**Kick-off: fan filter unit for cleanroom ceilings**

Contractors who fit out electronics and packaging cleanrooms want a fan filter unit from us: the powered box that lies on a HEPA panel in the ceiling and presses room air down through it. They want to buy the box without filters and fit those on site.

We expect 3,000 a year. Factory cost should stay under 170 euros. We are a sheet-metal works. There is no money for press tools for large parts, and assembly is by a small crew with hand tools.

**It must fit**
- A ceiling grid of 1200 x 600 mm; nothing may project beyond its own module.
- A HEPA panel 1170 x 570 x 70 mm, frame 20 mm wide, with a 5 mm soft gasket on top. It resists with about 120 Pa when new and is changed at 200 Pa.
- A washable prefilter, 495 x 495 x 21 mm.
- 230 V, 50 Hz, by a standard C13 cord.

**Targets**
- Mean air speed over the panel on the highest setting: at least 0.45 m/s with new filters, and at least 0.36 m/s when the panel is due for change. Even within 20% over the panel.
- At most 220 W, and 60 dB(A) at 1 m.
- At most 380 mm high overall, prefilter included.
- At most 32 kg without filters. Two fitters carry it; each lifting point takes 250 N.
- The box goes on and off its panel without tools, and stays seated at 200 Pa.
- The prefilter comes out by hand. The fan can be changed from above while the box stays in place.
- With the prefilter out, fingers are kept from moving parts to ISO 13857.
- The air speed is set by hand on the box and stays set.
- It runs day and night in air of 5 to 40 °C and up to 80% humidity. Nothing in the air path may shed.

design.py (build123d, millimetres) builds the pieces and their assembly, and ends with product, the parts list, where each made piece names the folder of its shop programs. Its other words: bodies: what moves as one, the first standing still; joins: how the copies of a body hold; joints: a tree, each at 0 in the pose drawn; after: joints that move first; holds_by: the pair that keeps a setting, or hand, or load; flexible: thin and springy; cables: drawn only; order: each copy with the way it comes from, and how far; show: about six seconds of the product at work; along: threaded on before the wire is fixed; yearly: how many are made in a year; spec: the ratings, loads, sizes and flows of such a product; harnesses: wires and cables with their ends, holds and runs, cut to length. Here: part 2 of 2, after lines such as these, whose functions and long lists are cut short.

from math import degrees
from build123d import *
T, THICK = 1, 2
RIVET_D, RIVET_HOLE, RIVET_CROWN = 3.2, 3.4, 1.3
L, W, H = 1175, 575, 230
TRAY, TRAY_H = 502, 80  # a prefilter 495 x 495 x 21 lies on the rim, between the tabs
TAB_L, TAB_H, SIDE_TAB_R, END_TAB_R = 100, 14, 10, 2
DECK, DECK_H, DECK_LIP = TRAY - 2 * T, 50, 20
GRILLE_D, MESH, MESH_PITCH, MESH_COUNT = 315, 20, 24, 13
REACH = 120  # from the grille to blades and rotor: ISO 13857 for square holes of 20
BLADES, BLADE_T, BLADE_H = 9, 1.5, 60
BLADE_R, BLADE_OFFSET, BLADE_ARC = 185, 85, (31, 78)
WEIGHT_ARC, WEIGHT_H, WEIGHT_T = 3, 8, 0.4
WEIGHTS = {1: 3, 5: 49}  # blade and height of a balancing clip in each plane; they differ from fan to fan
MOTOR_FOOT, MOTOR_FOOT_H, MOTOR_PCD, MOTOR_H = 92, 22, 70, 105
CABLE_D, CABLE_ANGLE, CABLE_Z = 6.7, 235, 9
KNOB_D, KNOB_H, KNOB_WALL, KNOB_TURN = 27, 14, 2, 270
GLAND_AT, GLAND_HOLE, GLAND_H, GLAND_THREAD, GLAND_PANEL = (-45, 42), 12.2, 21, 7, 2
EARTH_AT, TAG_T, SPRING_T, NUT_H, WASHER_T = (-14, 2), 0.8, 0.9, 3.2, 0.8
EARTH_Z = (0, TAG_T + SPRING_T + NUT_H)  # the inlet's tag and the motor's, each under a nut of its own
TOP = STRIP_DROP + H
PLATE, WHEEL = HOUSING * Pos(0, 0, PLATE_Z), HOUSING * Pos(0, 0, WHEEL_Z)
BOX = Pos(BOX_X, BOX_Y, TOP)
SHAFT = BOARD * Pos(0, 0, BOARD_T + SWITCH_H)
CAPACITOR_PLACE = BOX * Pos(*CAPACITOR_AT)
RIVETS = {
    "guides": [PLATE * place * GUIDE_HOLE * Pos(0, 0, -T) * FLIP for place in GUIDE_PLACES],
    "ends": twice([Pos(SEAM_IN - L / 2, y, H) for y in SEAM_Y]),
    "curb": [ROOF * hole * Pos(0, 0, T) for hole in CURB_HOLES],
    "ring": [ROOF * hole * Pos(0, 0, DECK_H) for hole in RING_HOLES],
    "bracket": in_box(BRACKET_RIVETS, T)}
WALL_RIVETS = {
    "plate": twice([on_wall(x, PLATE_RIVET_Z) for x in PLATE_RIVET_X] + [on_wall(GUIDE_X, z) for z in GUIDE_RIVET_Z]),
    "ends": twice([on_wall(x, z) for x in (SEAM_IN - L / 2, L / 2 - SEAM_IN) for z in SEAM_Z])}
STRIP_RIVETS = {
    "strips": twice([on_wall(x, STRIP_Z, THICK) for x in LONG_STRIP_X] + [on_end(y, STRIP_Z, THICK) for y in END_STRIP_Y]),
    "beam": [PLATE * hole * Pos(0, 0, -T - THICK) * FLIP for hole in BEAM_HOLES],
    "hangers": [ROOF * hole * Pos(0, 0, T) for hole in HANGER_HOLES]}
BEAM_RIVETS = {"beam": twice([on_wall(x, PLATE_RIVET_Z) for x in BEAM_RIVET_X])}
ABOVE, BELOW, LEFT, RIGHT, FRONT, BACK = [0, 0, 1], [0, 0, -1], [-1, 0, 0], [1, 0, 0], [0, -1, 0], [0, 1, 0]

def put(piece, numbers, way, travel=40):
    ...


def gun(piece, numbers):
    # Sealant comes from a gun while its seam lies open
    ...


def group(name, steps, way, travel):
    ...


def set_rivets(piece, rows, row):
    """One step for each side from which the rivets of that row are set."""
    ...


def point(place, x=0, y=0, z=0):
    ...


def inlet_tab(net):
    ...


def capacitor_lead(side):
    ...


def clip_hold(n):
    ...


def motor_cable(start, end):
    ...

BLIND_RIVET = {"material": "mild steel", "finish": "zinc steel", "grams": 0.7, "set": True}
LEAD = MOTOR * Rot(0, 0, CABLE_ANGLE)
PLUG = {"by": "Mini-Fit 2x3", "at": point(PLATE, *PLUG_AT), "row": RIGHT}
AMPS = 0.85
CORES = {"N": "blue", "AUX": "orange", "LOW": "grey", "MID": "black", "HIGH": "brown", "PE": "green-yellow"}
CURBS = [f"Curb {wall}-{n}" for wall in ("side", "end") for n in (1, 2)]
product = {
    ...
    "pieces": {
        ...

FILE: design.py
        "Beam rivet": {"bought": "blind rivet ISO 15979 3.2 x 8, steel", **BLIND_RIVET},
        "Handle screw, thread lock": {"bought": "ISO4762 M6x12", "finish": "zinc steel"},
        "Motor screw, thread lock": {"bought": "ISO4762 M6x12", "finish": "zinc steel"},
        "Fan screw, thread lock": {"bought": "ISO4762 M6x12", "finish": "zinc steel"},
        "Handle washer": {"bought": "ISO7089 M6"},
        "Rotor screw, thread lock": {"bought": "ISO4762 M5x10", "finish": "zinc steel"},
        "Tray screw, thread lock": {"bought": "ISO7380 M4x8", "finish": "zinc steel"},
        "Screw M3, thread lock": {"bought": "ISO7380 M3x6", "finish": "zinc steel"},
        "Plate screw": {"bought": "TAPPING 2.2x6.5"},
        "Clinch nut M4": {"bought": "CLINCH M4"},
        "Clinch nut M6": {"bought": "CLINCH M6"},
        "Stud M4": {"bought": "STUD M4x12"},
        "Washer M4": {"bought": "ISO7089 M4"},
        "Lock nut M4": {"bought": "ISO10511 M4"},
        "Board standoff": {"bought": "STANDOFF M3x8"},
        "Box standoff": {"bought": "STANDOFF M3x30"},
        "Earth stud": {"bought": "STUD M4x12"},
        "Earth lock washer": {"bought": "spring lock washer M4, DIN 127 B, 4.1 x 7.6 x 0.9", "material": "zinc steel", "finish": "zinc steel", "grams": 0.2},
        "Earth nut": {"bought": "ISO4032 M4"},
    },
    "bodies": {
        "housing": ["Shell-1"],
        "impeller": ["Motor rotor-1", "Impeller back plate-1", "Impeller shroud-1", *[f"Impeller blade-{n + 1}" for n in range(BLADES)],
                     *[f"Rotor screw, thread lock-{n + 1}" for n in range(4)], "Balancing clip-1", "Balancing clip-2"],
        "knob": ["Switch shaft-1", "Knob-1"],
    },
    "joins": [
        *[[f"Impeller blade-{n + 1}", disc, "stake"] for n in range(BLADES) for disc in ("Impeller back plate-1", "Impeller shroud-1")],
        *[[f"Balancing clip-{n}", f"Impeller blade-{blade}", "clamp"] for n, blade in enumerate(WEIGHTS, 1)],
        # Nuts, studs and standoffs are clinched: the sheet flows into a groove of theirs
        *[[f"Clinch nut M6-{n + 1}", f"End panel-{n // 2 + 1}", "press"] for n in range(4)],
        *[[f"Clinch nut M6-{n}", "Motor beam-1", "press"] for n in range(5, 9)],
        *[[f"Clinch nut M4-{n + 1}", f"Curb side-{n // 2 + 1}", "press"] for n in range(4)],
        *[[f"Stud M4-{n}", sheet, "press"] for n, sheet in enumerate(("Fan plate-1", "Fan plate-1", "Shell-1"), 1)],
        *[[f"{kind} standoff-{n + 1}", "Shell-1", "press"] for kind in ("Board", "Box") for n in range(4)],
        ["Earth stud-1", "Shell-1", "press"],
        *[[f"End seal-{n}", sheet, "glue"] for n in (1, 2) for sheet in ("Shell-1", f"End panel-{n}")],
        *[["Curb seal-1", sheet, "glue"] for sheet in ["Shell-1", *CURBS]],
        *[["Deck gasket-1", curb, "glue"] for curb in CURBS],
        # The tray is spot welded: its walls to the deck's lips, its sides to the ears
        *[[f"Tray {wall}-{n}", "Grille deck-1", "weld"] for wall in ("end", "side") for n in (1, 2)],
        *[[f"Tray side-{n}", f"Tray end-{m}", "weld"] for n in (1, 2) for m in (1, 2)],
        ["Mains inlet-1", "Inlet bracket-1", "snap"],
        ["Speed switch-1", "Speed board-1", "solder"],
        ["Knob-1", "Switch shaft-1", "press"],
    ],
    "joints": [
        {"name": "fan", "type": "hinge", "on": "housing", "moves": "impeller", "at": point(WHEEL), "axis": BELOW},
        {"name": "speed", "type": "hinge", "on": "housing", "moves": "knob", "at": point(SHAFT), "axis": BELOW, "range": [0, KNOB_TURN],
         "holds_by": ["Speed switch-1", "Switch shaft-1"]},
    ],
    "harnesses": [
        {"name": "Motor lead", "after": "Cable clip-1",  # the clips are wrapped round the cables before they go on their studs
         "ends": {"motor": {"on": "Motor stator-1", "by": "lead", "at": point(LEAD, MOTOR_FOOT / 2, 0, CABLE_Z), "out": point(Rot(0, 0, CABLE_ANGLE), 1)},
                  "plug": {**PLUG, "out": FRONT, "mates": "Motor cable.socket"}},
         "holds": {"clip": clip_hold(1)},
         "runs": [["motor", 190, "clip", 115, "plug"]],
         "cables": [motor_cable("motor", "plug")]},
        {"name": "Motor cable", "after": "Cable clip-2",
         "ends": {"socket": {**PLUG, "out": BACK, "mates": "Motor lead.plug"},
                  "cores": {"by": "strip", "at": point(BOX, *GLAND_AT, GLAND_THREAD), "along": ABOVE},
                  "board": {"board": "Speed board-1", "ref": "J2"},
                  "earth": {"on": "Earth stud-1", "by": "ring M4", "at": point(BOX, *EARTH_AT, EARTH_Z[1]), "out": [-0.6, 0.8, 0], "row": ABOVE}},
         "holds": {"clip": clip_hold(2), "gland": {"by": "Gland seal-1", "at": point(BOX, *GLAND_AT, -GLAND_H / 2), "along": ABOVE}},
         "runs": [["socket", 125, "clip", 275, "gland", GLAND_H / 2 + GLAND_THREAD, "cores"],
                  ["cores", 60, "board"], ["cores", 55, point(BOX * Pos(*GLAND_AT), 6, 0, 19), "earth"]],
         "cables": [motor_cable("socket", "cores")],
         "wires": [[net, f"cores.{n}", "earth.1" if net == "PE" else f"board.{n}", f"0.5 mm2 {colour}", AMPS]
                   for n, (net, colour) in enumerate(CORES.items(), 1)]},
        {"name": "Mains", "after": "Lock nut M4-3",
         "ends": {"live": inlet_tab("L"), "neutral": inlet_tab("N"), "board": {"board": "Speed board-1", "ref": "J1"}},
         "runs": [["live", 34, "board"], ["neutral", 44, "board"]],
         "wires": [["L", "live.1", "board.1", "0.75 mm2 brown", AMPS], ["N", "neutral.1", "board.2", "0.75 mm2 blue", AMPS]]},
        {"name": "Earth", "after": "Lock nut M4-3",
         "ends": {"inlet": inlet_tab("PE"), "stud": {"on": "Earth stud-1", "by": "ring M4", "at": point(BOX, *EARTH_AT), "out": RIGHT, "row": ABOVE}},
         "runs": [["inlet", 32, "stud"]],
         "wires": [["PE", "inlet.1", "stud.1", "0.75 mm2 green-yellow"]]},
        {"name": "Capacitor leads", "after": "Lock nut M4-3",
         "ends": {"far": capacitor_lead(1), "near": capacitor_lead(-1), "board": {"board": "Speed board-1", "ref": "J3"}},
         "runs": [["far", 70, point(CAPACITOR_PLACE, -10, -35, 26), "board"], ["near", 50, point(CAPACITOR_PLACE, -15, -50, 26), "board"]],
         "wires": [["AUX", "far.1", "board.1", "0.5 mm2 black", 0.4], ["N", "near.1", "board.2", "0.5 mm2 black", 0.4]]},
    ],
    "order": [
        {"put": ["Shell-1"]},
        put("Board standoff", range(1, 5), BELOW), put("Box standoff", range(1, 5), BELOW), put("Earth stud", [1], BELOW), put("Stud M4", [3], BELOW),
        *group("fan plate", [{"put": ["Fan plate-1"]}, put("Stud M4", [1], BELOW), put("Stud M4", [2], LEFT),
                             *group("beam", [{"put": ["Motor beam-1"]}, put("Clinch nut M6", range(5, 9), BELOW)], BELOW, 40),
                             *set_rivets("Strip rivet", STRIP_RIVETS, "beam"),
                             put("Air guide", [1, 2], ABOVE), *set_rivets("Rivet", RIVETS, "guides")], LEFT, L),  # it slides in on its hangers, upside down
        *set_rivets("Beam rivet", BEAM_RIVETS, "beam"), *set_rivets("Wall rivet", WALL_RIVETS, "plate"),
        *group("left end", [{"put": ["End panel-1"]}, put("Clinch nut M6", [1, 2], BELOW)], LEFT, 60),
        *group("right end", [{"put": ["End panel-2"]}, put("Clinch nut M6", [3, 4], BELOW)], RIGHT, 60),
        *set_rivets("Rivet", RIVETS, "ends"), *set_rivets("Wall rivet", WALL_RIVETS, "ends"), gun("End seal", [1, 2]),
        put("Long strip", [1], FRONT), put("Long strip", [2], BACK), put("End strip", [1], LEFT), put("End strip", [2], RIGHT),
        *set_rivets("Strip rivet", STRIP_RIVETS, "strips"),
        put("Handle", [1, 2], ABOVE), put("Handle washer", range(1, 5), ABOVE), put("Handle screw, thread lock", range(1, 5), ABOVE, 60),
        put("Curb end", [1, 2], ABOVE),
        *group("front curb", [{"put": ["Curb side-1"]}, put("Clinch nut M4", [1, 2], BACK)], FRONT, 60),
        *group("back curb", [{"put": ["Curb side-2"]}, put("Clinch nut M4", [3, 4], FRONT)], BACK, 60),
        *set_rivets("Strip rivet", STRIP_RIVETS, "hangers"), *set_rivets("Rivet", RIVETS, "curb"), gun("Curb seal", [1]),
        {"put": ["Cable gland-1", "Gland seal-1", "Gland dome nut-1"], "from": BELOW, "travel": H + 20}, put("Gland nut", [1], ABOVE),
        put("Inlet bracket", [1], ABOVE), *set_rivets("Rivet", RIVETS, "bracket"), put("Mains inlet", [1], BACK, 70),
        *group("speed control", [{"put": ["Speed board-1"]}, {"put": ["Speed switch-1", "Switch shaft-1"], "from": ABOVE, "travel": 20}], ABOVE, 50),
        put("Screw M3, thread lock", range(1, 5), ABOVE),
        put("Run capacitor", [1], ABOVE), put("Washer M4", [3], ABOVE), put("Lock nut M4", [3], ABOVE),
        put("Earth lock washer", [1], ABOVE), put("Earth nut", [1], ABOVE),
        put("Cable clip", [2], RIGHT), put("Washer M4", [2], RIGHT), put("Lock nut M4", [2], RIGHT),
        put("Earth lock washer", [2], ABOVE), put("Earth nut", [2], ABOVE),
        *group("cover", [{"put": ["Control box-1"]}, put("Face plate", [1], ABOVE), put("Plate screw", [1, 2], BELOW)], ABOVE, 70),
        put("Screw M3, thread lock", range(5, 9), ABOVE), put("Switch nut", [1], ABOVE), put("Knob", [1], ABOVE),
        # The fan is built on the bench, run there and balanced with clips in two planes to G6.3; it goes in and comes out whole
        *group("fan", [{"put": ["Motor stator-1", "Motor rotor-1"]}, put("Motor plate", [1], BELOW), put("Motor screw, thread lock", range(1, 5), BELOW),
                       *group("impeller", [{"put": ["Impeller back plate-1"]}, put("Impeller blade", range(1, BLADES + 1), ABOVE),
                                           put("Impeller shroud", [1], ABOVE)], ABOVE, MOTOR_H),
                       put("Rotor screw, thread lock", range(1, 5), ABOVE, MOTOR_H),
                       *[put("Balancing clip", [n], point(Rot(0, 0, 360 * (blade - 1) / BLADES + BLADE_ARC[0] + WEIGHT_ARC / 2), y=-1), 15)
                         for n, blade in enumerate(WEIGHTS, 1)]], ABOVE, H + 20),
        put("Fan screw, thread lock", range(1, 5), ABOVE, H),
        put("Cable clip", [1], ABOVE, H), put("Washer M4", [1], ABOVE, H), put("Lock nut M4", [1], ABOVE, H),
        put("Deck gasket", [1], ABOVE),
        *group("tray", [{"put": ["Grille deck-1"]},
                        put("Tray end", [1], LEFT), put("Tray end", [2], RIGHT), put("Tray side", [1], FRONT), put("Tray side", [2], BACK),
                        put("Inlet ring", [1], BELOW, 60), *set_rivets("Rivet", RIVETS, "ring")], ABOVE, REACH),
        put("Tray screw, thread lock", [1, 2], FRONT), put("Tray screw, thread lock", [3, 4], BACK),
    ],
    "show": [{"move": {"speed": KNOB_TURN / 3}, "seconds": 1}, {"move": {"fan": 1440}, "seconds": 2.5, "steady": True},
             {"move": {"speed": KNOB_TURN, "fan": 2520}, "seconds": 2.5, "steady": True}],
    "spec": {"size": [L + 2 * (THICK + RIVET_CROWN), W + 2 * (THICK + RIVET_CROWN), TOP + TRAY_H + TAB_H],
             "grams": 27400, "volts": 230, "watts": 190, "rpm": 1300, "range_c": [5, 40],
             "mates": [["Shell-1", "FFU"]],  # the HEPA panel is what lies in the grid; the strips stand proud of the shell
             "flows": [{"of": "air", "bar": 0.002, "in": [0, 0, TOP + DECK_H - 10], "out": [400, 0, 20], "bore": MESH}],
             "loads": [{"on": f"Handle-{n}", "newtons": 250, "way": ABOVE} for n in (1, 2)] + [{"in": "Shell-1", "bar": 0.003}]},
}
